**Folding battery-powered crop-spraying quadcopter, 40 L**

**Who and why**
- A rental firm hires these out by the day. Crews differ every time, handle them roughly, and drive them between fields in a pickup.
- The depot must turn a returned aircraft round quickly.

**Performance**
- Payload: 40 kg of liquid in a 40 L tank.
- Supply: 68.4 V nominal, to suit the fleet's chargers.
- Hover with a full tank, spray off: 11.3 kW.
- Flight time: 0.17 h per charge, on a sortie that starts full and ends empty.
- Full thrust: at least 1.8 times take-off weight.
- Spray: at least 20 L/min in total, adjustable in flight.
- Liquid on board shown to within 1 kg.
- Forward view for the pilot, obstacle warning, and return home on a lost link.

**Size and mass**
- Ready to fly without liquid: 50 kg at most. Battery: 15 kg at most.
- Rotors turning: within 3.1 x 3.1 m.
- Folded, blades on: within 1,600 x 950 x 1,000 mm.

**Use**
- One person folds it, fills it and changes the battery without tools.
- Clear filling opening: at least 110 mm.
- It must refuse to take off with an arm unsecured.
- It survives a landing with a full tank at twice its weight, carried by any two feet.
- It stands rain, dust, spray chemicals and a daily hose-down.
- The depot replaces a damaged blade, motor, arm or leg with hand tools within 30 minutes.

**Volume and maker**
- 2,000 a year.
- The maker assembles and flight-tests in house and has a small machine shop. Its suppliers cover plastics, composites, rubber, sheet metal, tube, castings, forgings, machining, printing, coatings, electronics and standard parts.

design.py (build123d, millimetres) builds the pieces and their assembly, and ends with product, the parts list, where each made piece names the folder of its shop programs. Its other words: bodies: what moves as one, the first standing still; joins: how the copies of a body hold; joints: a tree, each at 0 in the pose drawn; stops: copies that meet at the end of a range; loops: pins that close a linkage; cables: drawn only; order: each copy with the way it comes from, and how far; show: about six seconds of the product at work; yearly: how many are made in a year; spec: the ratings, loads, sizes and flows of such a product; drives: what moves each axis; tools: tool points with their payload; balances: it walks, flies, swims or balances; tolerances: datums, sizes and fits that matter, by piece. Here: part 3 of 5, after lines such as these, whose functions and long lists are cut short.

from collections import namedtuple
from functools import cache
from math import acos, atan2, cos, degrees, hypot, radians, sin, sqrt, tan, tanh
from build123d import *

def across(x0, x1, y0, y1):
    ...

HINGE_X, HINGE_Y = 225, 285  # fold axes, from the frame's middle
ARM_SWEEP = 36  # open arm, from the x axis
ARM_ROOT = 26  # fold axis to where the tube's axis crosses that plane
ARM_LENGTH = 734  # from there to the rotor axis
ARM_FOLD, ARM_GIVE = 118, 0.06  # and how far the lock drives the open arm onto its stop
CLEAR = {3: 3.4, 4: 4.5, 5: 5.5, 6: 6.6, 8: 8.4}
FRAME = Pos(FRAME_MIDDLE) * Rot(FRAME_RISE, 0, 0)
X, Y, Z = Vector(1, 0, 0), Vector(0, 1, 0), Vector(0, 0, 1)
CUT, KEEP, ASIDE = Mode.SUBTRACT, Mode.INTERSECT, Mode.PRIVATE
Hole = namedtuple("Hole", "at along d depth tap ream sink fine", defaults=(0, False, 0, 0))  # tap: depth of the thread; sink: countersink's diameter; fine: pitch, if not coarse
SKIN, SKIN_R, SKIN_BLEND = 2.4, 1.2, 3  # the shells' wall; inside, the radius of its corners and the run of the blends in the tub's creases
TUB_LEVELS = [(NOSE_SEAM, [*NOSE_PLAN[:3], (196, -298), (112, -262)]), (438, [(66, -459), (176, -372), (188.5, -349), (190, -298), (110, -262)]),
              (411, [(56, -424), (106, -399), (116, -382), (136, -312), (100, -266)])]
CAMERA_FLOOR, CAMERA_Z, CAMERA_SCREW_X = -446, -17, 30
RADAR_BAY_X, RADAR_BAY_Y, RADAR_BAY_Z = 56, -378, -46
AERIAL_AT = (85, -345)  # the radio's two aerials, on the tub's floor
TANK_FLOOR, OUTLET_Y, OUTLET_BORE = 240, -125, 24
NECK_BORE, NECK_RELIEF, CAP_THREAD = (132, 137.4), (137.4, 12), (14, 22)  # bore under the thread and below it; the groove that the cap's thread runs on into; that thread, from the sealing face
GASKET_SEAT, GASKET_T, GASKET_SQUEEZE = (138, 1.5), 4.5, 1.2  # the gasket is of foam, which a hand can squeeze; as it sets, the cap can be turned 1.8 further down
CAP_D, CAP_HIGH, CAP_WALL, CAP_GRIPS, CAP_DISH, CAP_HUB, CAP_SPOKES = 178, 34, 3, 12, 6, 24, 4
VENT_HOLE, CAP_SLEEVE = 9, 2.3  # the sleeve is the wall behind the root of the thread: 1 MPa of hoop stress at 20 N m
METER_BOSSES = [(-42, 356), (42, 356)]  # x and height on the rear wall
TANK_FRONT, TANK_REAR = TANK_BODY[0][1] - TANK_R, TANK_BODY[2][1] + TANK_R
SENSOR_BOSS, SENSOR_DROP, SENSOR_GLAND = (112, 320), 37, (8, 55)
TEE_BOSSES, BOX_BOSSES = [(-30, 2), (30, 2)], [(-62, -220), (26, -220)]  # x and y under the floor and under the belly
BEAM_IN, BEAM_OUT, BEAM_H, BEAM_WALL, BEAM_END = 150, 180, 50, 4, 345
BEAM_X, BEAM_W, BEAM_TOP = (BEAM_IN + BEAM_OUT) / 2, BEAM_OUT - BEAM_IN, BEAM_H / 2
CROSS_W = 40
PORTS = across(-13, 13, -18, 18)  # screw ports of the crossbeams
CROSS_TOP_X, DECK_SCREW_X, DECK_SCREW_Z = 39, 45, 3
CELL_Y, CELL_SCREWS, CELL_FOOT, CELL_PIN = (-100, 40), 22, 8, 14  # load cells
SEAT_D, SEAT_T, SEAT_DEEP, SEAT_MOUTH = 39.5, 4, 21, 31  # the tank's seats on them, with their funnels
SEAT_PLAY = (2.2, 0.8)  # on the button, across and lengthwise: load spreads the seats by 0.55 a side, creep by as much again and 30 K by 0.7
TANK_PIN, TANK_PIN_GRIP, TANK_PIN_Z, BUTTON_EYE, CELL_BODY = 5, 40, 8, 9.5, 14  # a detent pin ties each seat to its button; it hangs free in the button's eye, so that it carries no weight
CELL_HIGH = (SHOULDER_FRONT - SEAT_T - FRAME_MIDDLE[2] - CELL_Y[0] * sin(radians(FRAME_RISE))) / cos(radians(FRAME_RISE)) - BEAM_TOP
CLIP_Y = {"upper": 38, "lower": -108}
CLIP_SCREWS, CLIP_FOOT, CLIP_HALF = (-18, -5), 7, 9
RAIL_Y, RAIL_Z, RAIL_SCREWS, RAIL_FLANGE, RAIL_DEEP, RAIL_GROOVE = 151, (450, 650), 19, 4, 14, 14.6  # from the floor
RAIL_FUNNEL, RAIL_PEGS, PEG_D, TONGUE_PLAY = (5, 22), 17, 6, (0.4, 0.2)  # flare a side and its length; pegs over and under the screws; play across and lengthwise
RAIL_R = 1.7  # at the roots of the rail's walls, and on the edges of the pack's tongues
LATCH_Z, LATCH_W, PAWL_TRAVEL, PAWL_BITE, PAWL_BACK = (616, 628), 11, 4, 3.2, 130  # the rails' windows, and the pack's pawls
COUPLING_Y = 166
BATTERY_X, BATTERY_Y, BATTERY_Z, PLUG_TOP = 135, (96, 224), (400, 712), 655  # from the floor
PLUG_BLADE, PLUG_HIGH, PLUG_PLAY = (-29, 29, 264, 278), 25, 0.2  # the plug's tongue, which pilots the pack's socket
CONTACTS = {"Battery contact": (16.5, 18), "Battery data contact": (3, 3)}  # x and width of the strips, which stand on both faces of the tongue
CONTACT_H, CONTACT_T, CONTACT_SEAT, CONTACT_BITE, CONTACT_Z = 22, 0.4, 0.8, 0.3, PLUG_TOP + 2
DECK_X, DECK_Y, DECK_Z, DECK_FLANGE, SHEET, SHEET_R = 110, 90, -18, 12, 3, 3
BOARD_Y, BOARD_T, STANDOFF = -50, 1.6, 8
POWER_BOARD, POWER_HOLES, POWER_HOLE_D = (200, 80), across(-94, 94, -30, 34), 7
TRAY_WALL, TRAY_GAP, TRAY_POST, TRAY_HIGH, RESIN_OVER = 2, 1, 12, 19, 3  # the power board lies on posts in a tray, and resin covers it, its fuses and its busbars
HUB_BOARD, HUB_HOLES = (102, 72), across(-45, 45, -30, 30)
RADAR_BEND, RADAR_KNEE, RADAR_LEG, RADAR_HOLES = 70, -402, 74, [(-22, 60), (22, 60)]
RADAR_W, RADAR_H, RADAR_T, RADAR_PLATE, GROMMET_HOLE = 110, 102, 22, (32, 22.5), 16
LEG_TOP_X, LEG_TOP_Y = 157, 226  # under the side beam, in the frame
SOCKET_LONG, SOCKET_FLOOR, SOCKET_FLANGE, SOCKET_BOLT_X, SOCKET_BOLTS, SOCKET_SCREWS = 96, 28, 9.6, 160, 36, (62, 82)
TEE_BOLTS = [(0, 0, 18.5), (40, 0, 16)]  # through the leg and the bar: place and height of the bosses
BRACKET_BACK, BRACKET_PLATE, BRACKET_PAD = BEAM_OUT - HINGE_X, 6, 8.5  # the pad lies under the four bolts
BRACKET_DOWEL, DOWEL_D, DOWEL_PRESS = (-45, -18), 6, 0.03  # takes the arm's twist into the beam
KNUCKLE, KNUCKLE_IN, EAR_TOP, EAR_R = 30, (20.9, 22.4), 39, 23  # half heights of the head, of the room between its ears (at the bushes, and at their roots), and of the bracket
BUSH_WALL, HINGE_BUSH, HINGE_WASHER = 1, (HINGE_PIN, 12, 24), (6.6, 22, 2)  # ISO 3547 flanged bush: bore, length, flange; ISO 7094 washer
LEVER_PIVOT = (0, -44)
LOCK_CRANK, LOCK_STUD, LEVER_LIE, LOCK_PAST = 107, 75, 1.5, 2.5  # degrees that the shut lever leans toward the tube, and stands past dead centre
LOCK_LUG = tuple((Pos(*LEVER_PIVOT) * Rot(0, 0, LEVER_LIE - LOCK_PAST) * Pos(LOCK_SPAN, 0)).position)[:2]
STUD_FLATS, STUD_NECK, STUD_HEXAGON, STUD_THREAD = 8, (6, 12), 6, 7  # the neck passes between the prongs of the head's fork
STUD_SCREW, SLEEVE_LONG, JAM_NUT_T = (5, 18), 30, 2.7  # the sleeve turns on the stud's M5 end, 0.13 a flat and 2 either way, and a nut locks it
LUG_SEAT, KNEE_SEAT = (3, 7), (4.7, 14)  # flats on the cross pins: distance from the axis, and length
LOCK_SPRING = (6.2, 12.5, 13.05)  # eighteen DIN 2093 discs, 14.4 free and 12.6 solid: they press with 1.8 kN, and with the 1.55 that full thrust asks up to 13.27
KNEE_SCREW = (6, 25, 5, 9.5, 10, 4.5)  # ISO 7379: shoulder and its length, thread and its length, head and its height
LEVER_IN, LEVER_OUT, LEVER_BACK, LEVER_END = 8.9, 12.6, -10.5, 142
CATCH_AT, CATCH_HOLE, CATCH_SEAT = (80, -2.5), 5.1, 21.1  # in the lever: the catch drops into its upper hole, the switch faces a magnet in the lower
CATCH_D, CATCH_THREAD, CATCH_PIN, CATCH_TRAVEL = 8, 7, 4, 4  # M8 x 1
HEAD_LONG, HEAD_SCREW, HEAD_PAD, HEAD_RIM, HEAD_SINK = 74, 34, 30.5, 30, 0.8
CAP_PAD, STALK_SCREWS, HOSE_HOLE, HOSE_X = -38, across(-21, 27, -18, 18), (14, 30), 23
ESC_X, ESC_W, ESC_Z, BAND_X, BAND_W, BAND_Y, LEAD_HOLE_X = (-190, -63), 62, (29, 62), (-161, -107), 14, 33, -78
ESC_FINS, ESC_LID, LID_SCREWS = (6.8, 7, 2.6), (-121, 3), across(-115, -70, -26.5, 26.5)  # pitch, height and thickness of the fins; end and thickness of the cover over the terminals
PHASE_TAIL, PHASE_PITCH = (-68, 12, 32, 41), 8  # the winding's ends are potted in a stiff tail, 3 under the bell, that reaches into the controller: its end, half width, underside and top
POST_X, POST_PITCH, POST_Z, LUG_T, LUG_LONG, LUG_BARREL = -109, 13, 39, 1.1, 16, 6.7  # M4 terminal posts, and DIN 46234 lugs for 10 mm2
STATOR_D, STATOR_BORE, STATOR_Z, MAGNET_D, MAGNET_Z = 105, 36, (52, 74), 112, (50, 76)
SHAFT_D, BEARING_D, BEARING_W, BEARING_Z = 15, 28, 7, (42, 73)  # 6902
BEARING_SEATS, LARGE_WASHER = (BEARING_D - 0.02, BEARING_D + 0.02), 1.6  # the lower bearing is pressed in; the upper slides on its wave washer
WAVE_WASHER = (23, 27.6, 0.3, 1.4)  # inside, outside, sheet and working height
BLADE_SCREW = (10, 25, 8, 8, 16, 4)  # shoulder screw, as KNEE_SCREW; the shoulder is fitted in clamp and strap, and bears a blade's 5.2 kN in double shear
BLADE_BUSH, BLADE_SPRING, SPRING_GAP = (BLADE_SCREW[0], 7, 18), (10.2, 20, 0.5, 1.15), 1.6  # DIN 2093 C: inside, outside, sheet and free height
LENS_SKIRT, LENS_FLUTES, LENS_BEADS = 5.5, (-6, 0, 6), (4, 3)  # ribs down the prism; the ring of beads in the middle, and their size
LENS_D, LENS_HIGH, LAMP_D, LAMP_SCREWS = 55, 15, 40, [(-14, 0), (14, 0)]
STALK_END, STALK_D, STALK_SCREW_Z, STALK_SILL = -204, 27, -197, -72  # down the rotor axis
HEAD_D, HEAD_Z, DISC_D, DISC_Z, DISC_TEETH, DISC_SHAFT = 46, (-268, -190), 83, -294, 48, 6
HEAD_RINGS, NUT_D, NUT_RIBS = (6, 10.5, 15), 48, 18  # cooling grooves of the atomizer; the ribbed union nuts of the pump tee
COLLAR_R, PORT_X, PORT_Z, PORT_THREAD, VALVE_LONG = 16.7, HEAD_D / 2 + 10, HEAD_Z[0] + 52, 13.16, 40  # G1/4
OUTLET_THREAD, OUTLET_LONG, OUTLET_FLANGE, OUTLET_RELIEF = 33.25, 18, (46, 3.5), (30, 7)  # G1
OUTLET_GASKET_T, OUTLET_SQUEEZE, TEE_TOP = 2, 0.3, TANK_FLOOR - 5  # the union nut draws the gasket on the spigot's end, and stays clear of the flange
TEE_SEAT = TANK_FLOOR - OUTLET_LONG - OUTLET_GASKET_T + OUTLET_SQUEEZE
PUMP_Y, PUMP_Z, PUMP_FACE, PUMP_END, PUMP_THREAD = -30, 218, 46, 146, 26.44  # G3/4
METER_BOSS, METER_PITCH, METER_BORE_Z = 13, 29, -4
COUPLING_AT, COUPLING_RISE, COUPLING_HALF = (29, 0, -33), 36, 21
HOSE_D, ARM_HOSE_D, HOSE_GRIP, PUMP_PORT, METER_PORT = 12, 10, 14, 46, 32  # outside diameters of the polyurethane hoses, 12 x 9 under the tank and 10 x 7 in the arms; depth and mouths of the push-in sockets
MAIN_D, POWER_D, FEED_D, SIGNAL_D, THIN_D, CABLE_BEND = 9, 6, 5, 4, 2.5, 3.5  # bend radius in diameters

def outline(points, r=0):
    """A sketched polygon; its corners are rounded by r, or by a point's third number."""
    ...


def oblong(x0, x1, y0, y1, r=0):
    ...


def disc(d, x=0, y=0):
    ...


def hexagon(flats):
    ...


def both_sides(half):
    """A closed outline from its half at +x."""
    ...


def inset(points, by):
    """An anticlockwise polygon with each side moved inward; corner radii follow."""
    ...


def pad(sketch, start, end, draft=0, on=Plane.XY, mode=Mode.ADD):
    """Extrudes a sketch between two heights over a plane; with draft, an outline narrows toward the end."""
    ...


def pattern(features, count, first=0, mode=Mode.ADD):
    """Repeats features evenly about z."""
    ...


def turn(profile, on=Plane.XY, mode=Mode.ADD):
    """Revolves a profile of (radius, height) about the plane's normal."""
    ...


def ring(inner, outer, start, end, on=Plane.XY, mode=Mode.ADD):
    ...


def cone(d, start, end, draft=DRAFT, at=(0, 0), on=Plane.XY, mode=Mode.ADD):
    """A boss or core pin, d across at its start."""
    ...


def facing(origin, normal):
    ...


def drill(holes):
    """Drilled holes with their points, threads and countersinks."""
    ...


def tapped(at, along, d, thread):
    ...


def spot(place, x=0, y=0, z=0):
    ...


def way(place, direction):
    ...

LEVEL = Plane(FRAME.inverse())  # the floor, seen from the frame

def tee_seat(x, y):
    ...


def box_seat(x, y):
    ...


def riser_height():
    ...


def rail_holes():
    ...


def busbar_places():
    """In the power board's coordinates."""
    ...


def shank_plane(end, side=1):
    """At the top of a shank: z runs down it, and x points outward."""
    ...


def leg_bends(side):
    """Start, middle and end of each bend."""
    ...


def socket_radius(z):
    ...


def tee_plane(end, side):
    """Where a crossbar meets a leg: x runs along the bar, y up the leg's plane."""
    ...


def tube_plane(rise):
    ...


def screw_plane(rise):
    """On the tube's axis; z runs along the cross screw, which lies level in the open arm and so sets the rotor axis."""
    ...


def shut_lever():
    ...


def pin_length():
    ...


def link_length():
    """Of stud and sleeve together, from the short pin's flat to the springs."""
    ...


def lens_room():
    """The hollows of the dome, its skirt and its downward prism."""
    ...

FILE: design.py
def make_lamp_lens():
    """z runs outward from the tube's end; -y is down."""
    r = LENS_D / 2
    with BuildPart() as lens:
        turn([(0, -LENS_SKIRT), (r, -LENS_SKIRT), (r - 0.2, 0), (r - 1.4, 6), (r - 8, LENS_HIGH), (0, LENS_HIGH)])
        pad(oblong(-13, 13, -42, -16, 5), -LENS_SKIRT, 9, 3)
        pattern(pad(oblong(7, 17, -1.6, 1.6, 1), LENS_HIGH - 0.5, LENS_HIGH + 1.2, 25, mode=ASIDE), 12, 15)
        pattern(cone(LENS_BEADS[1], LENS_HIGH - 0.2, LENS_HIGH + 0.7, 40, (LENS_BEADS[0], 0), mode=ASIDE), 6)
        for x in LENS_FLUTES:
            pad(oblong(x - 1.6, x + 1.6, -39, -26, 1), 8.5, 10, 25)
        add(lens_room(), mode=CUT)
        for at in LAMP_SCREWS:
            cone(5.6, 0, LENS_HIGH - 1, -0.6, at)
            cone(2.5, 0, LENS_HIGH - 2, 0.6, at, mode=CUT)
    return lens.part


def make_lamp_board():
    with BuildPart() as board:
        pad(disc(LAMP_D), 0, BOARD_T)
        for at in LAMP_SCREWS:
            pad(disc(3.2, *at), 0, BOARD_T, mode=CUT)
    return board.part


# ---- Spray system
def stalk_profile(depth):
    return [(22 - depth, CAP_PAD), (22 - depth, CAP_PAD - 4), (15.5 - depth, -82), (STALK_D / 2 - depth, STALK_END)]


def hose_window():
    """The hose leaves the stalk here, over a sill of the wall's full thickness."""
    half = ARM_HOSE_D / 2 + 2
    with BuildPart() as window:
        pad(outline([(0, -half), (HOSE_X + half, -half, half - 0.5), (HOSE_X + half, half, half - 0.5), (0, half)]), CAP_PAD, STALK_SILL, 1)
        pad(outline(both_sides([(half + 1, CAP_PAD + 1), (half - 0.9, STALK_SILL, half - 1.2)])), 0, 40, on=Plane.YZ, mode=KEEP)
    return window.part

@cache
def stalk_moulding():
    (x0, y0), (x1, y1) = STALK_SCREWS[0], STALK_SCREWS[-1]
    with BuildPart() as stalk:
        pad(oblong(x0 - 6, x1 + 6, y0 - 6, y1 + 6, 5), CAP_PAD, CAP_PAD - 4, 2)
        turn([(0, CAP_PAD), *stalk_profile(0), (0, STALK_END)])
        loft([Plane.XY.offset(z) * oblong(0, -x, -half, half) for z, x, half in ((CAP_PAD - 2, 26, 1.6), (-84, 13, 1))], ruled=True)  # rib
        turn([(0, CAP_PAD), (19.4, CAP_PAD), *stalk_profile(3)[1:], (0, STALK_END)], mode=CUT)
        add(hose_window(), mode=CUT)
        for at in STALK_SCREWS:
            pad(disc(CLEAR[4], *at), CAP_PAD, CAP_PAD - 4, mode=CUT)
    return stalk.part


def stalk_holes():
    return [Hole((0, 14, STALK_SCREW_Z), (0, -1, 0), CLEAR[4], 29)]


def make_atomizer_stalk():
    with BuildPart() as stalk:
        add(stalk_moulding())
        drill(stalk_holes())
    return stalk.part


def shaft_flat(more=0.0):
    return disc(DISC_SHAFT + 2 * more) & oblong(-5, 2.5 + more, -5, 5)


def make_atomizer_disc():
    r = DISC_D / 2
    with BuildPart() as spinner:
        turn([(0, 0), (r, 0), (r - 0.1, 3), (6.5, 3), (6.3, 10), (0, 10)])
        pattern(pad(oblong(r - 3.5, r - 0.6, -1.1, 1.1), 2.5, 9, 1.5, mode=ASIDE), DISC_TEETH)
        pattern(pad(oblong(14, r - 7, -0.8, 0.8), 2.5, 5.5, 2, mode=ASIDE), 12)  # vanes
        extrude(shaft_flat(0.03).face(), 10, Z, taper=-0.6, mode=CUT)
    return spinner.part


def make_tank_outlet():
    r, neck = OUTLET_THREAD / 2, OUTLET_RELIEF[0] / 2
    with BuildPart() as outlet:
        turn([(OUTLET_BORE / 2, 0), (OUTLET_FLANGE[0] / 2, 0), (OUTLET_FLANGE[0] / 2, -OUTLET_FLANGE[1]), (neck, -OUTLET_FLANGE[1]), (neck, -OUTLET_RELIEF[1]), (r, -OUTLET_RELIEF[1]),
              (r, -OUTLET_LONG), (OUTLET_BORE / 2, -OUTLET_LONG)])
    return outlet.part


def seat_holes():
    return [Hole((0, SEAT_D / 2, TANK_PIN_Z), (0, -1, 0), TANK_PIN + 0.1, SEAT_D + 1)]


@cache
def seat_moulding():
    """Spreads a load cell's button over the tank's shoulder, and leads the tank onto it. The button bears on z = 0."""
    (wide, r), rim = (CELL_PIN / 2 + play for play in SEAT_PLAY), SEAT_D / 2
    with BuildPart() as seat:
        turn([(0, -SEAT_T), (rim, -SEAT_T), (rim - 0.3, SEAT_DEEP), (SEAT_MOUTH / 2, SEAT_DEEP), (r - 1, TANK_PIN_Z + 2.5), (0, TANK_PIN_Z + 2.5)])
        loft([Plane.XY.offset(z) * oblong(-wide - more, wide + more, -r - more, r + more, r + more - 0.2) for z, more in ((0, 0), (SEAT_DEEP, 0.3))], ruled=True, mode=CUT)
        turn([(wide + 2.9, -SEAT_T), (wide + 3.2, TANK_PIN_Z + 3), (rim - 3.7, SEAT_DEEP - 5), (rim - 3.3, -SEAT_T)], mode=CUT)
    return seat.part


def make_tank_seat():
    with BuildPart() as seat:
        add(seat_moulding())
        drill(seat_holes())
    return seat.part


def make_tank_boss():
    with BuildPart() as boss:
        turn([(0, 0), (11, 0), (10.9, 2.5), (4.6, 2.5), (4.4, METER_BOSS), (1.45, METER_BOSS), (1.35, 2), (0, 2)])
    return boss.part


# ---- Bought units, to their outside sizes
def make_motor_stator():
    """36 wound teeth on a ring, and the potted tail."""
    r, (low, high), (end, half, under, top) = STATOR_D / 2, STATOR_Z, PHASE_TAIL
    with BuildPart() as stator:
        ring(STATOR_BORE, 44, low, high)
        ring(42, 70, low + 8, high - 8)
        ring(66, STATOR_D, low, high)
        pattern(pad(oblong(37, r - 3, -2.9, 2.9), low - 4, high + 4, mode=ASIDE), 36)
        pad(outline([(end, under), (-38, under, 3), (-38, low), (-46, low), (-46, top, 2), (end, top)]), -half, half, on=Plane.XZ)
    return stator.part


def make_magnet_ring():
    with BuildPart() as magnets:
        ring(STATOR_D + 1.2, MAGNET_D, *MAGNET_Z)
    return magnets.part


def plain_ring(inner, outer, high):
    with BuildPart() as part:
        ring(inner, outer, 0, high)
    return part.part


def make_bearing_inner_ring():
    return plain_ring(SHAFT_D, 19.2, BEARING_W)


def make_bearing_outer_ring():
    return plain_ring(19.6, BEARING_D, BEARING_W)


def make_bearing_spacer():
    return plain_ring(SHAFT_D + 0.1, 18, BEARING_Z[1] - BEARING_Z[0] - BEARING_W)


def make_retaining_washer():
    return plain_ring(6.4, 18, LARGE_WASHER)


def make_hinge_washer():
    return plain_ring(*HINGE_WASHER)


def flanged_bush(bore, long, flange):
    """The underside of its flange is on z = 0."""
    r, end = bore / 2 + BUSH_WALL, BUSH_WALL - long
    with BuildPart() as bush:
        turn([(bore / 2, end), (r - 0.2, end), (r, end + 0.6), (r, 0), (flange / 2, 0), (flange / 2, BUSH_WALL), (bore / 2 + 0.4, BUSH_WALL), (bore / 2, BUSH_WALL - 0.4)])
    return bush.part


def make_hinge_bush():
    return flanged_bush(*HINGE_BUSH)


def make_blade_bush():
    return flanged_bush(*BLADE_BUSH)


def make_blade_spring():
    """At its free height."""
    inner, outer, sheet, high = BLADE_SPRING
    with BuildPart() as spring:
        turn([(outer / 2, 0), (outer / 2, sheet), (inner / 2, high), (inner / 2, high - sheet)])
    return spring.part


def make_lock_sleeve():
    with BuildPart() as sleeve:
        pad(hexagon(STUD_FLATS), 0, SLEEVE_LONG)
        pad(disc(STUD_SCREW[0]), 0, SLEEVE_LONG, mode=CUT)
    return sleeve.part


def make_lock_spring():
    return plain_ring(*LOCK_SPRING)


def make_wave_washer():
    inner, outer, sheet, high = WAVE_WASHER
    wave = (high - sheet) / 2
    rims = [Edge.make_spline([(d / 2 * cos(a), d / 2 * sin(a), wave + wave * cos(3 * a)) for a in map(radians, range(0, 360, 10))], periodic=True) for d in (inner, outer)]
    with BuildPart() as washer:
        extrude(Face.make_surface_from_curves(*rims), sheet, Z)
    return washer.part


def dowel(long):
    r = DOWEL_D / 2
    with BuildPart() as pin:
        turn([(0, 0), (r - 0.6, 0), (r, 0.6), (r, long - 0.6), (r - 0.6, long), (0, long)])
    return pin.part


def make_lever_pin():
    return dowel(24)


def make_bracket_dowel():
    return dowel(12)


def make_mount_dowel():
    return dowel(12)


def make_lock_magnet():
    with BuildPart() as magnet:
        pad(disc(5), 0, 3)
    return magnet.part


def threaded_barrel():
    """The underside of its hexagon is on z = 0."""
    r = CATCH_D / 2
    turn([(0, -CATCH_THREAD), (r - 0.6, -CATCH_THREAD), (r, 0.6 - CATCH_THREAD), (r, 0), (0, 0)])
    pad(hexagon(10), 0, 5)


def make_lock_switch():
    with BuildPart() as switch:
        threaded_barrel()
        pad(disc(CATCH_D), 5, 11)
    return switch.part


def make_catch_body():
    with BuildPart() as body:
        threaded_barrel()
        pad(disc(CATCH_PIN + 0.06), -CATCH_THREAD, 5, mode=CUT)
    return body.part


def make_catch_pin():
    r, tip = CATCH_PIN / 2, -CATCH_THREAD - CATCH_TRAVEL
    with BuildPart() as pin:
        turn([(0, tip), (r - 0.5, tip), (r, tip + 0.5), (r, 5.03), (5, 5.03), (5, 9), (8, 12), (8, 15.5), (6.5, 17), (0, 17)])
    return pin.part


def controller_case():
    """With its cover."""
    (x0, x1), (low, high), half, (pitch, fin_high, fin_t) = ESC_X, ESC_Z, ESC_W / 2, ESC_FINS
    with BuildPart() as case:
        pad(oblong(x0, x1, -half, half, 7), low, high - fin_high, 2)
        for k in range(18):
            x = x0 + (k + 1) * pitch - 1
            reach = half - (9 if x > ESC_LID[0] else 3)
            pad(oblong(x - fin_t / 2, x + fin_t / 2, -reach, reach), high - fin_high - 1, high, 2)
    return case.part


def lid_seat():
    return ESC_Z[1] - ESC_FINS[1] - ESC_LID[1]


def terminal_posts():
    return [(POST_X, side * POST_PITCH) for side in (-1, 0, 1)]


def make_speed_controller():
    """Its motor end is an open well with three terminal posts; the winding's tail drops into a notch of the end wall."""
    low, seat, (end, half, under, top) = ESC_Z[0], lid_seat(), PHASE_TAIL
    with BuildPart() as unit:
        add(controller_case())
        pad(oblong(ESC_LID[0] - 0.2, 0, -ESC_W, ESC_W), seat, ESC_Z[1], mode=CUT)
        pad(oblong(POST_X - 8, ESC_X[1] - 3.5, -22, 22, 3), under - 0.2, seat, mode=CUT)
        pad(oblong(end, 0, -half - 0.2, half + 0.2), under - 0.2, seat, mode=CUT)
        for at in terminal_posts():
            pad(disc(10, *at), under - 0.2, POST_Z)
        for y in (-POST_PITCH / 2, POST_PITCH / 2):  # barriers
            pad(oblong(POST_X - 8, POST_X + 9, y - 0.75, y + 0.75), under - 0.2, POST_Z + 7)
        for at in across(*BAND_X, -BAND_Y, BAND_Y):
            pad(disc(10.5, *at), low, low + 16)
        drill([tapped((*at, low), (0, 0, 1), 4, 12) for at in across(*BAND_X, -BAND_Y, BAND_Y)] + [Hole((*at, POST_Z), (0, 0, -1), 4, 8.2, 8) for at in terminal_posts()]
              + [Hole((*at, seat), (0, 0, -1), 3, 8, 6.6) for at in LID_SCREWS])
    return unit.part


def make_controller_cover():
    """Its tongue shuts the notch, and seals on the winding's tail."""
    seat, (end, half, under, top) = lid_seat(), PHASE_TAIL
    with BuildPart() as cover:
        add(controller_case())
        pad(oblong(ESC_LID[0], 0, -ESC_W, ESC_W), seat, ESC_Z[1], mode=KEEP)
        pad(oblong(ESC_X[1] - 3.5, ESC_X[1] - 0.9, -half, half), top, seat)
        for at in LID_SCREWS:
            pad(disc(CLEAR[3], *at), seat, ESC_Z[1], mode=CUT)
    return cover.part


def make_phase_lug():
    """Its eye lies on z = 0, and its barrel points to +x."""
    with BuildPart() as lug:
        pad(disc(10), 0, LUG_T)
        pad(oblong(0, LUG_LONG - 7, -2.5, 2.5), 0, LUG_T)
        ring(LUG_BARREL - 2 * LUG_T + 0.2, LUG_BARREL, LUG_LONG - 8, LUG_LONG, Plane.YZ.shift_origin((0, 0, LUG_BARREL / 2 - 0.1)))
        pad(disc(4.3), 0, LUG_T, mode=CUT)
    return lug.part


def make_atomizer_head():
    r, (low, high) = HEAD_D / 2, HEAD_Z
    with BuildPart() as head:
        turn([(3.2, low - 6), (14, low - 6), (38, low - 15), (39, low - 13), (18, low - 4), (18, low), (r, low + 3), (r, low + 20), (r - 1, low + 21), (r, low + 22), (r, high - 24, 4), (COLLAR_R - 0.2, high - 12), (COLLAR_R - 0.2, high),
              (STALK_D / 2 + 0.35, high), (STALK_D / 2 + 0.15, STALK_END), (0, STALK_END), (0, low + 30), (3.2, low + 30)])
        for z in HEAD_RINGS:
            ring(HEAD_D - 1.6, HEAD_D + 1, low + z, low + z + 1.5, mode=CUT)
        pad(oblong(r - 3, PORT_X + 9.5, -9.5, 9.5, 6), low + 12, PORT_Z - 10)  # liquid port
        pad(disc(18, PORT_X), PORT_Z - 10, PORT_Z)
        for side in (1, -1):
            pad(disc(8.4, 0, STALK_SCREW_Z), side * 15, side * COLLAR_R, on=Plane.XZ)
        pad(disc(CLEAR[4], 0, STALK_SCREW_Z), -20, 20, on=Plane.XZ, mode=CUT)
        pad(disc(PORT_THREAD, PORT_X), PORT_Z - 11, PORT_Z, mode=CUT)
        pad(disc(9, PORT_X), low + 20, PORT_Z, mode=CUT)
        pad(disc(9, 0, low + 20), 10, PORT_X, on=Plane.YZ, mode=CUT)
        pad(disc(8, 9.5), low - 7, low + 22, mode=CUT)
    return head.part


def make_check_valve():
    """Keeps the tank from running out through the idle pump. Its poppet and spring are left out"""
    with BuildPart() as valve:
        turn([(0, -8), (PORT_THREAD / 2, -8), (PORT_THREAD / 2, 0), (8, 0), (8, 9), (9.5, 12), (9.5, VALVE_LONG - 4), (7.5, VALVE_LONG - 4), (7.5, VALVE_LONG - 2), (9, VALVE_LONG - 2), (9, VALVE_LONG), (0, VALVE_LONG)])
        pad(Rot(0, 0, 30) * hexagon(17), 0, 7)
        pad(disc(ARM_HOSE_D - 2), -8, VALVE_LONG, mode=CUT)
        pad(disc(ARM_HOSE_D + 0.1), VALVE_LONG - HOSE_GRIP, VALVE_LONG, mode=CUT)
    return valve.part


def make_atomizer_shaft():
    with BuildPart() as shaft:
        pad(disc(6.3), DISC_Z + 10, HEAD_Z[0] + 29.9)
        pad(disc(9), DISC_Z + 10, DISC_Z + 13)
        pad(shaft_flat().face(), DISC_Z + 0.3, DISC_Z + 10)
        drill([tapped((0, 0, DISC_Z + 0.3), (0, 0, 1), 3, 10)])
    return shaft.part


def make_disc_washer():
    return plain_ring(3.2, 9, 0.8)


def ribbed_nut(d, start, end, on):
    """A union nut with grip ribs."""
    pad(disc(d), start, end, on=on)
    for k in range(NUT_RIBS):
        pad(Rot(0, 0, 360 * k / NUT_RIBS) * oblong(d / 2 - 1, d / 2 + 1.5, -1.5, 1.5), start, end, on=on)


def spoked_face(d, spokes, on):
    """A cover's raised rim, hub and spokes."""
    ring(d - 3, d, -0.5, 1, on)
    pad(disc(d / 4), -0.5, 1, on=on)
    for k in range(spokes):
        pad(Rot(0, 0, 360 * k / spokes) * oblong(0, d / 2 - 1, -0.6, 0.6), -0.5, 1, on=on)


def make_pump_tee():
    """Union nut, strainer body, tee, and the plate that carries it and the pumps."""
    top, plate = TEE_TOP, tee_seat(0, TEE_BOSSES[0][1]).offset(METER_BOSS)
    sump, middle = Vector(0, OUTLET_Y, TEE_SEAT - 14), Vector(0, PUMP_Y, PUMP_Z - 2)
    pipe = facing(sump, middle - sump)
    with BuildPart() as tee:
        ribbed_nut(NUT_D - 4, top, top - 14, Plane.XY.shift_origin((0, OUTLET_Y, 0)))
        pad(disc(42, 0, OUTLET_Y), top - 5, sump.Z - 16)
        spoked_face(36, 8, facing(sump - Z * 16, -Z))  # the strainer's cap
        pad(disc(28), 0, (middle - sump).length, on=pipe)
        pad(disc(38, PUMP_Y, PUMP_Z), -PUMP_FACE, PUMP_FACE, on=Plane.YZ)
        for side in (1, -1):
            ribbed_nut(NUT_D, side * (PUMP_FACE - 18), side * PUMP_FACE, Plane.YZ.shift_origin((0, PUMP_Y, PUMP_Z)))
        pad(outline(both_sides([(38, -8, 5), (38, 8, 5), (22, 38)])), 0, 3, on=plate)
        pad(oblong(-22, 22, 22, 38), 0, 12, on=plate)
        for x, y in TEE_BOSSES:
            pad(disc(CLEAR[4], x), 0, 3, on=plate, mode=CUT)
        pad(disc(OUTLET_THREAD, 0, OUTLET_Y), top, TEE_SEAT, mode=CUT)
        pad(disc(OUTLET_BORE, 0, OUTLET_Y), top, sump.Z - 12, mode=CUT)
        pad(disc(18), 0, (middle - sump).length, on=pipe, mode=CUT)
        pad(disc(PUMP_THREAD, PUMP_Y, PUMP_Z), -PUMP_FACE, PUMP_FACE, on=Plane.YZ, mode=CUT)
    return tee.part


def make_outlet_gasket():
    return plain_ring(OUTLET_BORE, OUTLET_RELIEF[0], OUTLET_GASKET_T)


def push_in(d, start, end, on):
    """A collet socket for a hose of this outside diameter; its mouth is at the end."""
    ring(d + 0.1, d + 5, start, end, on)


def make_pump_housing():
    """Along z from its inlet's shoulder; the outlet points to +x."""
    long = PUMP_END - PUMP_FACE
    ribs = [p for k in range(7) for p in ((21, 38 + 7 * k), (24, 39 + 7 * k), (24, 42 + 7 * k), (21, 43 + 7 * k))]
    with BuildPart() as pump:
        turn([(9, -14), (PUMP_THREAD / 2, -14), (PUMP_THREAD / 2, 0), (27, 0, 3), (27, 34, 3), (21, 34), *ribs, (21, 88), (25, 88), (25, long, 6), (0, long), (0, 70), (4.1, 70), (4.1, 24), (22, 24), (22, 6), (9, 6)])
        pad(disc(HOSE_D + 5, 0, 15), 23, PUMP_PORT - HOSE_GRIP, on=Plane.YZ)
        push_in(HOSE_D, PUMP_PORT - HOSE_GRIP, PUMP_PORT, Plane.YZ.shift_origin((0, 0, 15)))
        pad(disc(HOSE_D - 3, 0, 15), 20, PUMP_PORT, on=Plane.YZ, mode=CUT)
    return pump.part


def make_pump_impeller():
    with BuildPart() as impeller:
        turn([(0, 19), (20, 19), (20, 22), (4, 22), (4, 69.9), (0, 69.9)])
        pattern(pad(oblong(6, 19, 2, 4), 8, 19, mode=ASIDE), 6)
    return impeller.part


def make_flow_meter():
    """Two channels on one plate; z stands off the tank's rear wall."""
    with BuildPart() as meter:
        pad(oblong(-50, 50, -12, 12, 6), 0, 3)
        for side in (1, -1):
            pad(disc(28, side * METER_PITCH / 2), 1 - METER_BOSS, 15)
            spoked_face(25, 3, Plane((side * METER_PITCH / 2, 0, 15), -X * side, Z))
            channel = Plane.XZ.shift_origin((side * METER_PITCH / 2, 0, METER_BORE_Z))
            pad(disc(HOSE_D + 5), HOSE_GRIP - METER_PORT, METER_PORT - HOSE_GRIP, on=channel)
            for end in (1, -1):
                push_in(HOSE_D, end * (METER_PORT - HOSE_GRIP), end * METER_PORT, channel)
            pad(disc(HOSE_D - 3), -METER_PORT, METER_PORT, on=channel, mode=CUT)
            pad(disc(CLEAR[4], side * METER_BOSSES[1][0]), 0, 3, mode=CUT)
    return meter.part


def coupling_plane(side=1):
    return Plane(COUPLING_AT, X, (0, side * cos(radians(COUPLING_RISE)), sin(radians(COUPLING_RISE))))


def hose_coupling(side):
    """A push-in coupling whose ear lies under the side beam."""
    x, y, z = COUPLING_AT
    with BuildPart() as coupling:
        pad(oblong(-8, x + 5, -7, 7, 4), 0, -4)
        pad(oblong(x - 5, x + 3, -4, 4), -4, z)
        turn([(0, -COUPLING_HALF), (9, -COUPLING_HALF), (9, -12), (8, -12), (8, 12), (7.5, 12), (7.5, COUPLING_HALF), (0, COUPLING_HALF)], coupling_plane(side))
        for d, start, end in ((HOSE_D + 0.1, -COUPLING_HALF, HOSE_GRIP - COUPLING_HALF), (ARM_HOSE_D - 2, -COUPLING_HALF, COUPLING_HALF), (ARM_HOSE_D + 0.1, COUPLING_HALF - HOSE_GRIP, COUPLING_HALF)):
            pad(disc(d), start, end, on=coupling_plane(side), mode=CUT)
        pad(disc(CLEAR[4]), 0, -4, mode=CUT)
    return coupling.part


def make_left_hose_coupling():
    return hose_coupling(1)


def make_right_hose_coupling():
    return hose_coupling(-1)


def module(size, r=3):
    with BuildPart() as unit:
        pad(oblong(-size[0] / 2, size[0] / 2, -size[1] / 2, size[1] / 2, r), 0, size[2])
        chamfer(unit.faces().sort_by(Axis.Z)[-1].edges(), 1.5)
    return unit.part


def make_level_sensor():
    """It hangs from its ear, which is at the origin, and lies against the wall at z = 0."""
    with BuildPart() as sensor:
        pad(oblong(-11, 11, -SENSOR_DROP - 14, 14 - SENSOR_DROP, 3), 0, METER_BOSS + 3)
        pad(oblong(-6, 6, -SENSOR_DROP, 6, 4), METER_BOSS, METER_BOSS + 3)
        pad(disc(SIGNAL_D + 3, 0, SENSOR_GLAND[0]), SENSOR_DROP, SENSOR_GLAND[1], on=Plane.XZ)  # the lead's strain relief
        pad(disc(CLEAR[4]), METER_BOSS, METER_BOSS + 3, mode=CUT)
    return sensor.part


def make_tank_junction():
    """It lies between its two bosses; z stands off the tank."""
    half = (BOX_BOSSES[1][0] - BOX_BOSSES[0][0]) / 2
    with BuildPart() as box:
        pad(oblong(12 - half, half - 12, -13, 13, 3), 1, METER_BOSS + 3)
        pad(oblong(-half - 6, half + 6, -6, 6, 4), METER_BOSS, METER_BOSS + 3)
        for x in (-half, half):
            pad(disc(CLEAR[4], x), METER_BOSS, METER_BOSS + 3, mode=CUT)
    return box.part


def make_radio_aerial():
    return module((20, 64, 4))


def make_flight_controller():
    return module((52, 72, 24))


def make_power_module():
    return module((50, 60, 20))


def make_receiver():
    return module((44, 52, 13))


def make_position_module():
    return module((50, 62, 16))


def make_load_cell():
    plumb = Plane((0, 0, CELL_HIGH), X, LEVEL.z_dir)
    with BuildPart() as cell:
        pad(oblong(-15, 15, -29, 29, 6), 0, CELL_FOOT)
        pad(oblong(-14, 14, -16, 16, 5), CELL_FOOT, CELL_BODY, 4)
        turn([(0, -30), (CELL_PIN / 2, -30), (CELL_PIN / 2, -1), (CELL_PIN / 2 - 1, 0), (0, 0)], plumb)
        pad(disc(BUTTON_EYE, 0, -TANK_PIN_Z), -CELL_PIN, CELL_PIN, on=Plane(plumb.location * Plane.XZ.location), mode=CUT)
        for y in (-CELL_SCREWS, CELL_SCREWS):
            pad(disc(CLEAR[4], 0, y), 0, CELL_FOOT, mode=CUT)
    return cell.part


def make_tank_pin():
    """The underside of its shoulder is on z = 0."""
    r, tip = TANK_PIN / 2, -TANK_PIN_GRIP - 7
    with BuildPart() as pin:
        turn([(0, tip), (r - 0.9, tip), (r, tip + 0.9), (r, 0), (5, 0), (5, 2), (r, 3), (r, 8), (7, 10), (7, 13), (0, 13)])
        with Locations((r - 0.6, 0, -TANK_PIN_GRIP - 0.4)):
            Sphere(1.25)  # the sprung ball
    return pin.part


def make_weighing_box():
    with BuildPart() as box:
        pad(oblong(-46, 46, -10, 10, 5), 0, 4)
        pad(oblong(-32, 32, -17, 17, 4), 0, 22)
        for x in (-CROSS_TOP_X, CROSS_TOP_X):
            pad(disc(CLEAR[4], x), 0, 4, mode=CUT)
    return box.part


def contact_places(x):
    """On the tongue's two faces; y points out of the face."""
    return [Pos(side * x, y, CONTACT_Z) * Rot(0, 0, turned) for y, turned in zip(PLUG_BLADE[2:], (180, 0)) for side in (1, -1)]


def make_battery_plug():
    """From the floor. Its foot lies on the rear crossbeam, and its tongue stands plumb."""
    seat = Plane(FRAME * Pos(0, HINGE_Y, BEAM_TOP))
    with BuildPart() as plug:
        pad(oblong(-33, 33, 256, 286, 4), 600, PLUG_TOP - 0.5)
        pad(oblong(*PLUG_BLADE, 3.5), PLUG_TOP - 1, PLUG_TOP + PLUG_HIGH)
        pad(oblong(*PLUG_BLADE, 3.5), PLUG_TOP + PLUG_HIGH, PLUG_TOP + PLUG_HIGH + 5, 30)  # lead-in
        for x, wide in CONTACTS.values():  # the strips' ends slide in their seats as they are pressed flat
            for place in contact_places(x):
                pad(oblong(-wide / 2, wide / 2, -CONTACT_SEAT, 1), -0.1, CONTACT_H + 0.3, on=Plane(place), mode=CUT)
        pad(oblong(-47, 47, -17, 17, 5), 0, 4, on=seat)
        pad(oblong(-60, 60, -40, 40), 0, -40, on=seat, mode=CUT)
        for x in (-CROSS_TOP_X, CROSS_TOP_X):
            pad(disc(CLEAR[4], x), 0, 4, on=seat, mode=CUT)
    return plug.part


def contact_strip(wide):
    """A sprung bow, at its free height."""
    foot, crown = CONTACT_T - CONTACT_SEAT, PLUG_PLAY + CONTACT_BITE
    half = [(foot, 0), (foot, 1), (crown - 0.2, CONTACT_H / 2 - 2.5), (crown, CONTACT_H / 2 - 1)]
    bow = [*half, *[(y, CONTACT_H - z) for y, z in half[::-1]]]
    with BuildPart() as contact:
        pad(outline(bow + [(y - CONTACT_T, z) for y, z in bow[::-1]]), -wide / 2, wide / 2, on=Plane.YZ)
    return contact.part


def make_battery_contact():
    return contact_strip(CONTACTS["Battery contact"][1])


def make_battery_data_contact():
    return contact_strip(CONTACTS["Battery data contact"][1])


def make_battery():
    (y0, y1), (low, high), half = BATTERY_Y, BATTERY_Z, RAIL_GROOVE / 2 - TONGUE_PLAY[1]
    with BuildPart() as battery:
        pad(oblong(-BATTERY_X, BATTERY_X, y0, y1, 12), low, high)
        fillet(battery.faces().sort_by(Axis.Z)[-1].edges(), 9)
        fillet(battery.faces().sort_by(Axis.Z)[0].edges(), 5)
        pad(oblong(-80, 80, y0 + 22, y1 - 22, 10), high, high - 34, 6, mode=CUT)
        pad(oblong(-82, 82, (y0 + y1) / 2 - 11, (y0 + y1) / 2 + 11), high - 12, high)  # handle
        pad(oblong(-45, 45, y1 - 2, 292, 5), PLUG_TOP, high - 12)
        pad(outline(inset(oblong(*PLUG_BLADE, 3).corners, -PLUG_PLAY)), PLUG_TOP, PLUG_TOP + PLUG_HIGH + 6, mode=CUT)
        pad(outline(inset(oblong(*PLUG_BLADE, 3).corners, -PLUG_PLAY - 2)), PLUG_TOP, PLUG_TOP + 2.5, 45, mode=CUT)
        for side in (1, -1):
            tongue = oblong(side * (BATTERY_X - 5), side * (BEAM_IN - RAIL_FLANGE - TONGUE_PLAY[0]), RAIL_Y - half, RAIL_Y + half, RAIL_R)
            pad(tongue, low + 20, RAIL_Z[1])
            pad(tongue, low + 20, low + 8, 18)
            pad(oblong(side * (PAWL_BACK - PAWL_TRAVEL), side * BEAM_IN, RAIL_Y - LATCH_W / 2 + 0.4, RAIL_Y + LATCH_W / 2 - 0.4), LATCH_Z[0] + 0.9, LATCH_Z[1] - 0.4, mode=CUT)
            pad(oblong(side * (BATTERY_X - 1), side * (BEAM_IN - 4), RAIL_Y - 20, RAIL_Y + 20, 2), RAIL_Z[1], RAIL_Z[1] + 16)
            for y in (y0 + 16, y1 - 42):  # side vents
                pad(oblong(side * (BATTERY_X - 2), side * (BATTERY_X + 1), y, y + 24), low + 16, low + 190, mode=CUT)
    return battery.part


def make_battery_pawl():
    tip, low, top = BEAM_IN - RAIL_FLANGE + PAWL_BITE, LATCH_Z[0] + 1, LATCH_Z[1] - 0.5
    with BuildPart() as pawl:
        pad(outline([(PAWL_BACK, low), (tip - PAWL_TRAVEL, low), (tip, top - 2), (tip, top), (PAWL_BACK, top)]), 0.5 - LATCH_W / 2, LATCH_W / 2 - 0.5, on=Plane.XZ)
    return pawl.part


def make_camera():
    """z points forward from the floor of its recess."""
    with BuildPart() as pod:
        pad(outline(both_sides([(34, -20), (48, -6), (46, 10), (26, 22)]), 6), 0, 26, 6)
        pad(oblong(-22, 22, 10, 16, 2.5), 26, 27)
        for x, y, d in ((-30, 0, 17), (0, -5, 22), (30, 0, 17)):
            turn([(0, 25), (d / 2, 25), (d / 2, 29), (d / 2 - 2, 29), (d / 2 - 2.5, 27), (0, 28.5)], Plane.XY.shift_origin((x, y, 0)))
        drill([tapped((x, 0, 0), (0, 0, 1), 3, 8) for x in (-CAMERA_SCREW_X, CAMERA_SCREW_X)])
    return pod.part


def make_radar():
    """On the leg of its bracket."""
    with BuildPart() as radar:
        pad(outline(both_sides([(RADAR_W / 2, 7, 3), (RADAR_W / 2, RADAR_H - 7, 8), (RADAR_W / 2 - 9, RADAR_H + 7, 6)])), 0, -RADAR_T, 3)
        fillet(radar.faces().sort_by(Axis.Z)[0].edges(), 1.5)
        drill([tapped((*at, 0), (0, 0, -1), 4, 9) for at in RADAR_HOLES])
    return radar.part


def make_radar_grommet():
    """Its groove reaches from z = 0 up through the sheet."""
    r = GROMMET_HOLE / 2
    with BuildPart() as grommet:
        turn([(r - 2, -2), (r + 2, -2, 0.8), (r + 2, 0), (r, 0), (r, SHEET), (r + 0.7, SHEET), (r + 0.7, SHEET + 0.6), (r - 0.6, SHEET + 3), (r - 2, SHEET + 3)])
    return grommet.part


def make_antenna():
    with BuildPart() as antenna:
        turn([(0, -10), (6, -10), (6, 0), (19.5, 0), (17.5, 44, 4), (0, 44)])
    return antenna.part


def make_antenna_nut():
    with BuildPart() as nut:
        pad(hexagon(15), 0, 3)
        pad(disc(12), 0, 3, mode=CUT)
    return nut.part


def make_cap_gasket():
    return plain_ring(NECK_BORE[0] - 2, GASKET_SEAT[0] + 0.5, GASKET_T)


def make_vent_valve():
    """A duckbill: it lets air in as the tank empties, and no liquid out. The underside of its flange is on z = 0."""
    r = VENT_HOLE / 2 + 0.2
    with BuildPart() as valve:
        turn([(0, -15), (1.5, -15), (r + 0.4, -CAP_WALL - 1.5), (r + 0.4, -CAP_WALL), (r, -CAP_WALL), (r, 0), (7, 0), (7, 1.5), (3.2, 1.5), (3.2, -5), (0, -13)])
    return valve.part


def make_standoff():
    with BuildPart() as post:
        pad(hexagon(5.5), 0, STANDOFF)
        pad(disc(3), 0, -6)
        pad(disc(3), 1, STANDOFF, mode=CUT)
    return post.part


# ---- Standard fasteners
def screw(d, long, head, key):
    with BuildPart() as part:
        turn([(0, -long), (d / 2 - 0.1 * d, -long), (d / 2, 0.1 * d - long), *head])
        pad(hexagon(key), head[-1][1], head[-1][1] - 0.45 * d, mode=CUT)
    return part.part


def make_cap_screw(d, long):
    r = {3: 5.5, 4: 7, 5: 8.5, 6: 10, 8: 13}[d] / 2
    return screw(d, long, [(d / 2, 0), (r, 0), (r, 0.9 * d), (r - 0.1 * d, d), (0, d)], {3: 2.5, 4: 3, 5: 4, 6: 5, 8: 6}[d])


def make_button_screw(d, long):
    r, high = {3: 5.7, 4: 7.6, 5: 9.5, 6: 10.5, 8: 14}[d] / 2, 0.55 * d
    return screw(d, long, [(d / 2, 0), (r, 0), (r, 0.15 * high), (0.8 * r, 0.6 * high), (0.5 * r, high), (0, high)], {3: 2, 4: 2.5, 5: 3, 6: 4, 8: 5}[d])


def make_countersunk_screw(d, long):
    return screw(d, long, [(d / 2, -0.62 * d), (1.12 * d, 0), (0, 0)], {4: 2.5, 5: 3}[d])


def shoulder_screw(d, long, size, thread, head, high):
    """The underside of its head is on z = 0."""
    neck, end = 0.39 * size, -long - thread
    with BuildPart() as part:
        turn([(0, end), (neck, end), (size / 2, end + 0.6), (size / 2, -long - 2), (neck, -long - 2), (neck, -long), (d / 2 - 0.3, -long), (d / 2, 0.3 - long), (d / 2, 0), (head / 2, 0),
              (head / 2, high - 0.5), (head / 2 - 0.5, high), (0, high)])
        pad(hexagon(d / 2), high, high - 0.4 * d, mode=CUT)
    return part.part


def make_knee_screw():
    return shoulder_screw(*KNEE_SCREW)


def make_blade_screw():
    return shoulder_screw(*BLADE_SCREW)


def make_tapping_screw(d, long):
    r, high = 0.95 * d, 0.83 * d
    with BuildPart() as part:
        turn([(0, -long), (0.1 * d, -long), (d / 2, 0.8 * d - long), (d / 2, 0), (r, 0), (r, 0.58 * high), (0.65 * r, high), (0, high)])
        for turned in (0, 90):
            pad(oblong(-d / 2, d / 2, -0.1 * d, 0.1 * d), high, high / 3, on=Plane.XY.rotated((0, 0, turned)), mode=CUT)
    return part.part


def make_thin_nut(d):
    with BuildPart() as nut:
        pad(hexagon(8), 0, JAM_NUT_T)
        pad(disc(d), 0, JAM_NUT_T, mode=CUT)
    return nut.part


def make_lock_nut(d):
    with BuildPart() as nut:
        pad(hexagon(7), 0, 3.2)
        cone(6.6, 3.2, 5, 15)
        pad(disc(d), 0, 5, mode=CUT)
    return nut.part


# ---- Where each copy stands, which body carries it, and in which order it is put on
places, bodies, order = {}, {"frame": []}, []
joins, joints, loops, stops, drives = [], [], [], [], []
HERE = Location()


def put(piece, place, body="frame"):
    places.setdefault(piece, []).append(place.location if isinstance(place, Plane) else place)
    name = f"{piece}-{len(places[piece])}"
    bodies.setdefault(body, []).append(name)
    return name


def copies(piece, shape):
    return [place * shape for place in places[piece]]


def step(names, place=None, comes_from=Z, travel=60):
    names = [names] if isinstance(names, str) else names
    return {"put": names, "from": way(place, comes_from).normalized(), "travel": travel} if place else {"put": names}


def screw_in(kind, place, seats, into, body="frame", well=0):
    """The step that drives screws whose heads bear at these seats."""
    names = [put(kind, place * facing(seat, -Vector(into)).location, body) for seat in seats]
    return step(names, place, -Vector(into), float(kind.rpartition("x")[2]) + 4 + well)


def locked(screws, host):
    """Screws of parts that turn are set in thread-locker."""
    joins.extend([screw, host, "glue"] for screw in screws["put"])
    return screws

def group(name, steps, place, comes_from, travel):
    return [{"group": name, "steps": steps}, step("@" + name, place, comes_from, travel)]


def at_height(points, z):
    return [(x, y, z) for x, y in points]


def hinge(name, on, place, **more):
    joints.append({"name": name, "type": "hinge", "on": on, "moves": name, "at": place.position, "axis": way(place, Z), **more})


Arm = namedtuple("Arm", "name side end corner head tip")


def arm_places(name, side, end, turned):
    corner = FRAME * Pos(side * HINGE_X, end * HINGE_Y) * Rot(*turned)
    head = corner * Rot(0, 0, -ARM_SWEEP)
    along = way(head, tube_plane(side).z_dir)
    return Arm(name, side, end, corner, head, Plane(spot(head, ARM_ROOT) + along * ARM_LENGTH, along, Z - along * along.Z).location)


def upward(arm):
    """1 if the z of this arm's bracket and head points up, or -1."""
    return -arm.side * arm.end


ARMS = [arm_places("front left", 1, -1, (0, 0, 0)), arm_places("front right", -1, -1, (0, 180, 0)), arm_places("rear left", 1, 1, (180, 0, 0)), arm_places("rear right", -1, 1, (0, 0, 180))]
SIDES = {1: "left", -1: "right"}
ENDS = {-1: FRAME, 1: FRAME * Rot(0, 0, 180)}  # each end of the frame, with -y pointing away from the middle
DECKS = {end: place * Pos(0, -HINGE_Y - CROSS_W / 2) for end, place in ENDS.items()}
BOARDS = {end: deck * Pos(0, BOARD_Y, DECK_Z + SHEET + (TRAY_POST if end > 0 else STANDOFF)) for end, deck in DECKS.items()}
MODULES = {"Flight controller": Pos(80, -48, DECK_Z + SHEET), "Power module": Pos(-80, -48, DECK_Z + SHEET),
           "Receiver": Pos(-76, -40, DECK_Z) * Rot(0, 180, 0), "Position module": Pos(78, -42, DECK_Z) * Rot(0, 180, 0)}
CAMERA = FRAME * Pos(0, CAMERA_FLOOR, CAMERA_Z) * Rot(90, 0, 0)
AERIALS = {side: Pos(side * AERIAL_AT[0], AERIAL_AT[1], TUB_LEVELS[2][0] + SKIN) for side in SIDES}
RADAR_BRACKET = FRAME * Pos(0, RADAR_KNEE, RADAR_BAY_Z) * Rot(180, 0, 0)
METER = Pos(0, TANK_REAR + METER_BOSS, METER_BOSSES[0][1]) * Rot(-90, 0, 0)
LEVEL_SENSOR = Pos(SENSOR_BOSS[0], TANK_FRONT, SENSOR_BOSS[1]) * Rot(90, 0, 0)
JUNCTION = box_seat((BOX_BOSSES[0][0] + BOX_BOSSES[1][0]) / 2, BOX_BOSSES[0][1]).location
PUMPS = {side: Plane((side * PUMP_FACE, PUMP_Y, PUMP_Z), Y, X * side).location for side in SIDES}
EARS = {side: FRAME * Pos(side * BEAM_X, COUPLING_Y, -BEAM_TOP) * Rot(0, 0, 90 - 90 * side) for side in SIDES}
COUPLINGS = {side: EARS[side] * coupling_plane(side).location for side in SIDES}
clips = {}


def build_frame():
    order.append(step(put("Left side beam", FRAME * Pos(BEAM_X, 0))))
    order.append(step([put("Crossbeam", place * Pos(0, -HINGE_Y)) for place in ENDS.values()], FRAME, -X, 30))
    order.append(step(put("Right side beam", FRAME * Pos(-BEAM_X, 0)), FRAME, -X, 30))
    face, bolted = BRACKET_BACK + BRACKET_PLATE, BRACKET_BACK + BRACKET_PAD
    for arm in ARMS:
        bracket, back = put("Hinge bracket", arm.corner), arm.corner * Plane.YZ.location
        pin, grommet = put("Bracket dowel", back * Pos(*BRACKET_DOWEL, face - 12)), put("Port grommet", back * Pos(0, 0, bolted))
        order.extend([step(bracket, arm.corner, X, 30), step(pin, arm.corner, X, 15), screw_in("Cap screw M6x55", arm.corner, [(bolted, y, z) for y, z in PORTS], -X), step(grommet, arm.corner, X, 20)])
        joins.extend([[pin, bracket, "press"], [grommet, bracket, "press"]])
        mouth = FRAME * Plane((arm.side * BEAM_X, arm.end * BEAM_END, 0), X, Y * arm.end).location
        lining = put("Beam grommet", mouth)
        order.append(step(lining, mouth, Z, 15))
        joins.append([lining, f"{SIDES[arm.side].capitalize()} side beam-1", "press"])
    for side in SIDES:
        for which, up in (("upper", 1), ("lower", -1)):
            place = FRAME * Plane((side * BEAM_OUT, CLIP_Y[which], 0), X * side, Z * up).location
            clips[side, -up] = put(f"{which.capitalize()} arm clip", place)
            order.extend([step(clips[side, -up], place, X, 30), screw_in("Cap screw M4x12", place, [(CLIP_FOOT, 0, z) for z in CLIP_SCREWS], -X)])
        rail = Pos(side * BEAM_IN, RAIL_Y, RAIL_Z[0]) * Rot(0, 0, 90 * side)
        order.extend([step(put("Battery rail", rail), rail, Y, 30), screw_in("Button screw M4x8", rail, [h.at for h in rail_holes()], -Y)])
        for y, riser, kind in zip(CELL_Y, (0, riser_height()), ("Cap screw M4x16", "Cap screw M4x40")):
            seat = FRAME * Pos(side * BEAM_X, y, BEAM_TOP)
            if riser:
                order.append(step(put("Cell riser", seat), seat, Z, 30))
            order.extend([step(put("Load cell", seat * Pos(0, 0, riser)), seat, Z, 30), screw_in(kind, seat, [(0, dy, riser + CELL_FOOT) for dy in (-CELL_SCREWS, CELL_SCREWS)], -Z)])
        order.extend([step(put(f"{SIDES[side].capitalize()} hose coupling", EARS[side]), FRAME, -Z, 30), screw_in("Cap screw M4x10", EARS[side], [(0, 0, -4)], Z)])
    box, socket = put("Weighing box", FRAME * Pos(0, -HINGE_Y, BEAM_TOP)), put("Battery plug", HERE)
    contacts = [put(piece, place) for piece, (x, _) in CONTACTS.items() for place in contact_places(x)]
    for end, unit in ((-1, box), (1, [socket, *contacts])):
        order.extend([step(unit, FRAME, Z, 30), screw_in("Cap screw M4x10", FRAME, [(x, end * HINGE_Y, BEAM_TOP + 4) for x in (-CROSS_TOP_X, CROSS_TOP_X)], -Z)])


def build_electronics():
    for deck in DECKS.values():
        order.extend([step(put("Deck", deck), deck, -Y, 30), screw_in("Button screw M4x8", deck, [(x, -SHEET, DECK_SCREW_Z) for x in (-DECK_SCREW_X, DECK_SCREW_X)], Y)])
    hub, power, under = BOARDS[-1], BOARDS[1], BOARDS[1] * Pos(0, 0, -TRAY_POST)
    order.extend([step([put("Standoff", hub * Pos(*at, -STANDOFF)) for at in HUB_HOLES], hub, Z, 15), step(put("Hub board", hub), hub, Z, 30), screw_in("Cap screw M3x6", hub, at_height(HUB_HOLES, BOARD_T), -Z)])
    board, bars, tray, resin = put("Power board", power), [put("Busbar", power * place) for place in busbar_places()], put("Power tray", under), put("Potting", under)
    order.extend([*group("power unit", [step(tray), *group("power board", [step(board), step(bars, power, -Z, 10)], power, Z, 20), {"put": [resin], "in_place": "poured"}], power, Z, 30),
                  screw_in("Cap screw M3x25", under, at_height(POWER_HOLES, TRAY_HIGH), -Z)])
    joins.extend([*[[bar, board, "solder"] for bar in bars], [resin, tray, "glue"], [resin, board, "glue"]])
    for piece, place in MODULES.items():
        order.append(step(put(piece, DECKS[-1] * place), DECKS[-1] * place, Z, 30))
        joins.append([f"{piece}-1", "Deck-1", "glue"])


def build_gear():
    for side in SIDES:
        tube = put(f"{SIDES[side].capitalize()} leg", HERE)
        steps, straights = [step(tube)], leg_bends(side)
        for k in (1, 5):
            a, b = straights[k][2], straights[k + 1][0]
            foot = put("Foot", Plane((a + b) / 2, Z, b - a))
            steps.append({"put": [foot], "along": tube})
            joins.append([foot, tube, "press"])
        for end, name in enumerate(("Front", "Rear")):
            place = shank_plane(end, side).location
            steps.append(step(put(f"{name} {SIDES[side]} leg socket", place), place, -Z, SOCKET_LONG))
            steps.append(screw_in("Countersunk screw M4x40", place, [(socket_radius(z) - 0.2, 0, z) for z in SOCKET_SCREWS], -X))
        order.extend(group(f"{SIDES[side]} leg", steps, FRAME, -Z, 40))
        order.append(screw_in("Cap screw M6x60", FRAME, [(side * SOCKET_BOLT_X, y + dy, BEAM_TOP) for y in (-LEG_TOP_Y, LEG_TOP_Y) for dy in (-SOCKET_BOLTS, SOCKET_BOLTS)], -Z))
    for end, name in enumerate(("Front", "Rear")):
        left = tee_plane(end, 1)
        middle = left.shift_origin(left.from_local_coords((left.origin.X, 0, 0))).location
        order.append(step(put(f"{name} crossbar", middle), middle, Z, 40))
        for side in SIDES:
            place = tee_plane(end, side).location
            halves = [put("Outer tee half", place), put("Inner tee half", place)]
            order.extend([step(halves[0], place, Z, 25), step(halves[1], place, -Z, 25)])
            order.extend([screw_in("Button screw M4x45", place, TEE_BOLTS[:1], -Z), screw_in("Button screw M4x40", place, TEE_BOLTS[1:], -Z)])
            order.append(step([put("Lock nut M4", place * facing((x, y, -high), -Z).location) for x, y, high in TEE_BOLTS], place, -Z, 12))


def knee_travel():
    """How far the stud turns in the lever between locked and folded."""
    knee = spot(shut_lever(), LOCK_CRANK)
    locked = (Vector(LEVER_PIVOT) - knee).get_angle(Vector(LOCK_LUG) - knee)
    span = (spot(Rot(0, 0, ARM_FOLD), *LOCK_LUG) - Vector(LEVER_PIVOT)).length
    return -locked - degrees(acos((LOCK_CRANK ** 2 + LOCK_STUD ** 2 - span ** 2) / (2 * LOCK_CRANK * LOCK_STUD)))


def build_hinge(arm, fold):
    """The head, its tube, the over-centre lock and its catch."""
    body, head, upright = f"{arm.name} arm", arm.head, FRAME * Pos(arm.side * HINGE_X, arm.end * HINGE_Y)
    socket, pivot = head * tube_plane(arm.side).location, head * shut_lever()
    link, handle, catch = f"{arm.name} stud", f"{arm.name} lever", f"{arm.name} catch"
    knuckle, tube = put(f"{SIDES[arm.side].capitalize()} arm head", head, body), put("Arm tube", arm.tip, body)
    bushes = [put("Hinge bush", head * facing(Z * (side * KNUCKLE), Z * side).location, body) for side in (1, -1)]
    above, below = (pivot * facing((*CATCH_AT, side * CATCH_SEAT), Z * side).location for side in (upward(arm), -upward(arm)))
    plunger, switch = [put("Catch body", above, body), put("Catch pin", above, catch)], put("Lock switch", below, body)
    order.extend(group(body, [step(knuckle), step(bushes[0], head, Z, 15), step(bushes[1], head, -Z, 15), step(tube, socket, Z, HEAD_LONG),
                              screw_in("Countersunk screw M5x60", head * screw_plane(arm.side).location, [(0, 0, HEAD_SINK - HEAD_PAD)], Z, body)], head, X, 60))
    pin, foot = put("Hinge pin", upright * Pos(0, 0, EAR_TOP + 0.1)), EAR_TOP + 0.1 - pin_length() - HINGE_WASHER[2]
    order.extend([step(pin, FRAME, Z, 85), step(put("Hinge washer", upright * Pos(0, 0, foot)), FRAME, -Z, 10), locked(screw_in("Button screw M6x12", upright, [(0, 0, foot)], Z), pin)])
    lug, knee = spot(head, *LOCK_LUG), spot(pivot, LOCK_CRANK)
    line = Plane(lug, knee - lug, way(head, Z)).location
    along = lambda x: line * Plane((x, 0, 0), Z, X).location
    seat = LUG_SEAT[0] + link_length()
    short, stud, spring = put("Short lock pin", line, link), put("Lock stud", along(LUG_SEAT[0]), link), put("Lock spring", along(seat), link)
    nut, sleeve = put("Thin nut M5", along(seat - SLEEVE_LONG - JAM_NUT_T), link), put("Lock sleeve", along(seat - SLEEVE_LONG), link)
    guide = put("Knee screw", along(seat + KNEE_SCREW[1]), link)
    lever, magnet = put("Lock lever", pivot, handle), put("Lock magnet", below * Pos(0, 0, LEVER_OUT - 3.1 - CATCH_SEAT), handle)
    axle = put("Lever pin", pivot * Pos(0, 0, -12))
    order.extend([step(short, line, -Z, 25), step(stud, line, X, 10), step(nut, line, X, 17), step(sleeve, line, X, 14),
                  *group(handle, [step(lever), step(magnet, below, Z, 5)], arm.corner, X - Y, 40), step(axle, pivot, -Z, 26),
                  step(put("Long lock pin", line * Pos(LOCK_STUD, 0) * Rot(0, 0, 180), link), line, -Z, 27), step(spring, line, -Y, 20), step(guide, line, X, 37),
                  step(plunger, above, Z, 14), step(switch, below, Z, 10)])
    bracket = f"Hinge bracket-{ARMS.index(arm) + 1}"
    joins.extend([[tube, knuckle, "glue"], [magnet, lever, "glue"], [axle, bracket, "press"], [stud, short, "glue"], [guide, sleeve, "glue"], *[[bush, knuckle, "press"] for bush in bushes]])
    # Shut, the disc springs press the head's fork on the bracket's lug, and the lever on its toe with 3.6 N m. Folded, the clip holds the arm.
    joints.append({"name": catch, "type": "slide", "on": body, "moves": catch, "at": above.position, "axis": way(above, Z), "range": [0, CATCH_TRAVEL]})
    free = {**fold, catch: CATCH_TRAVEL}
    hinge(body, "frame", head, range=[-ARM_GIVE, ARM_FOLD], after=free, holds_by=[lever, stud])
    hinge(handle, "frame", pivot, holds_by=[plunger[1], lever])
    hinge(link, handle, line * Pos(LOCK_STUD, 0), range=[knee_travel(), 0], after=free, holds_by=[plunger[1], lever])
    loops.append({"between": [link, body], "at": lug, "axis": way(head, Z)})
    stops.extend([{"joint": link, "at": 0, "between": [lever, knuckle]}, {"joint": link, "at": knee_travel(), "between": [tube, clips[arm.side, arm.end]]},
                  {"joint": body, "at": -ARM_GIVE, "between": [knuckle, bracket]}, {"joint": body, "at": ARM_FOLD, "between": [tube, clips[arm.side, arm.end]]}])
    return tube
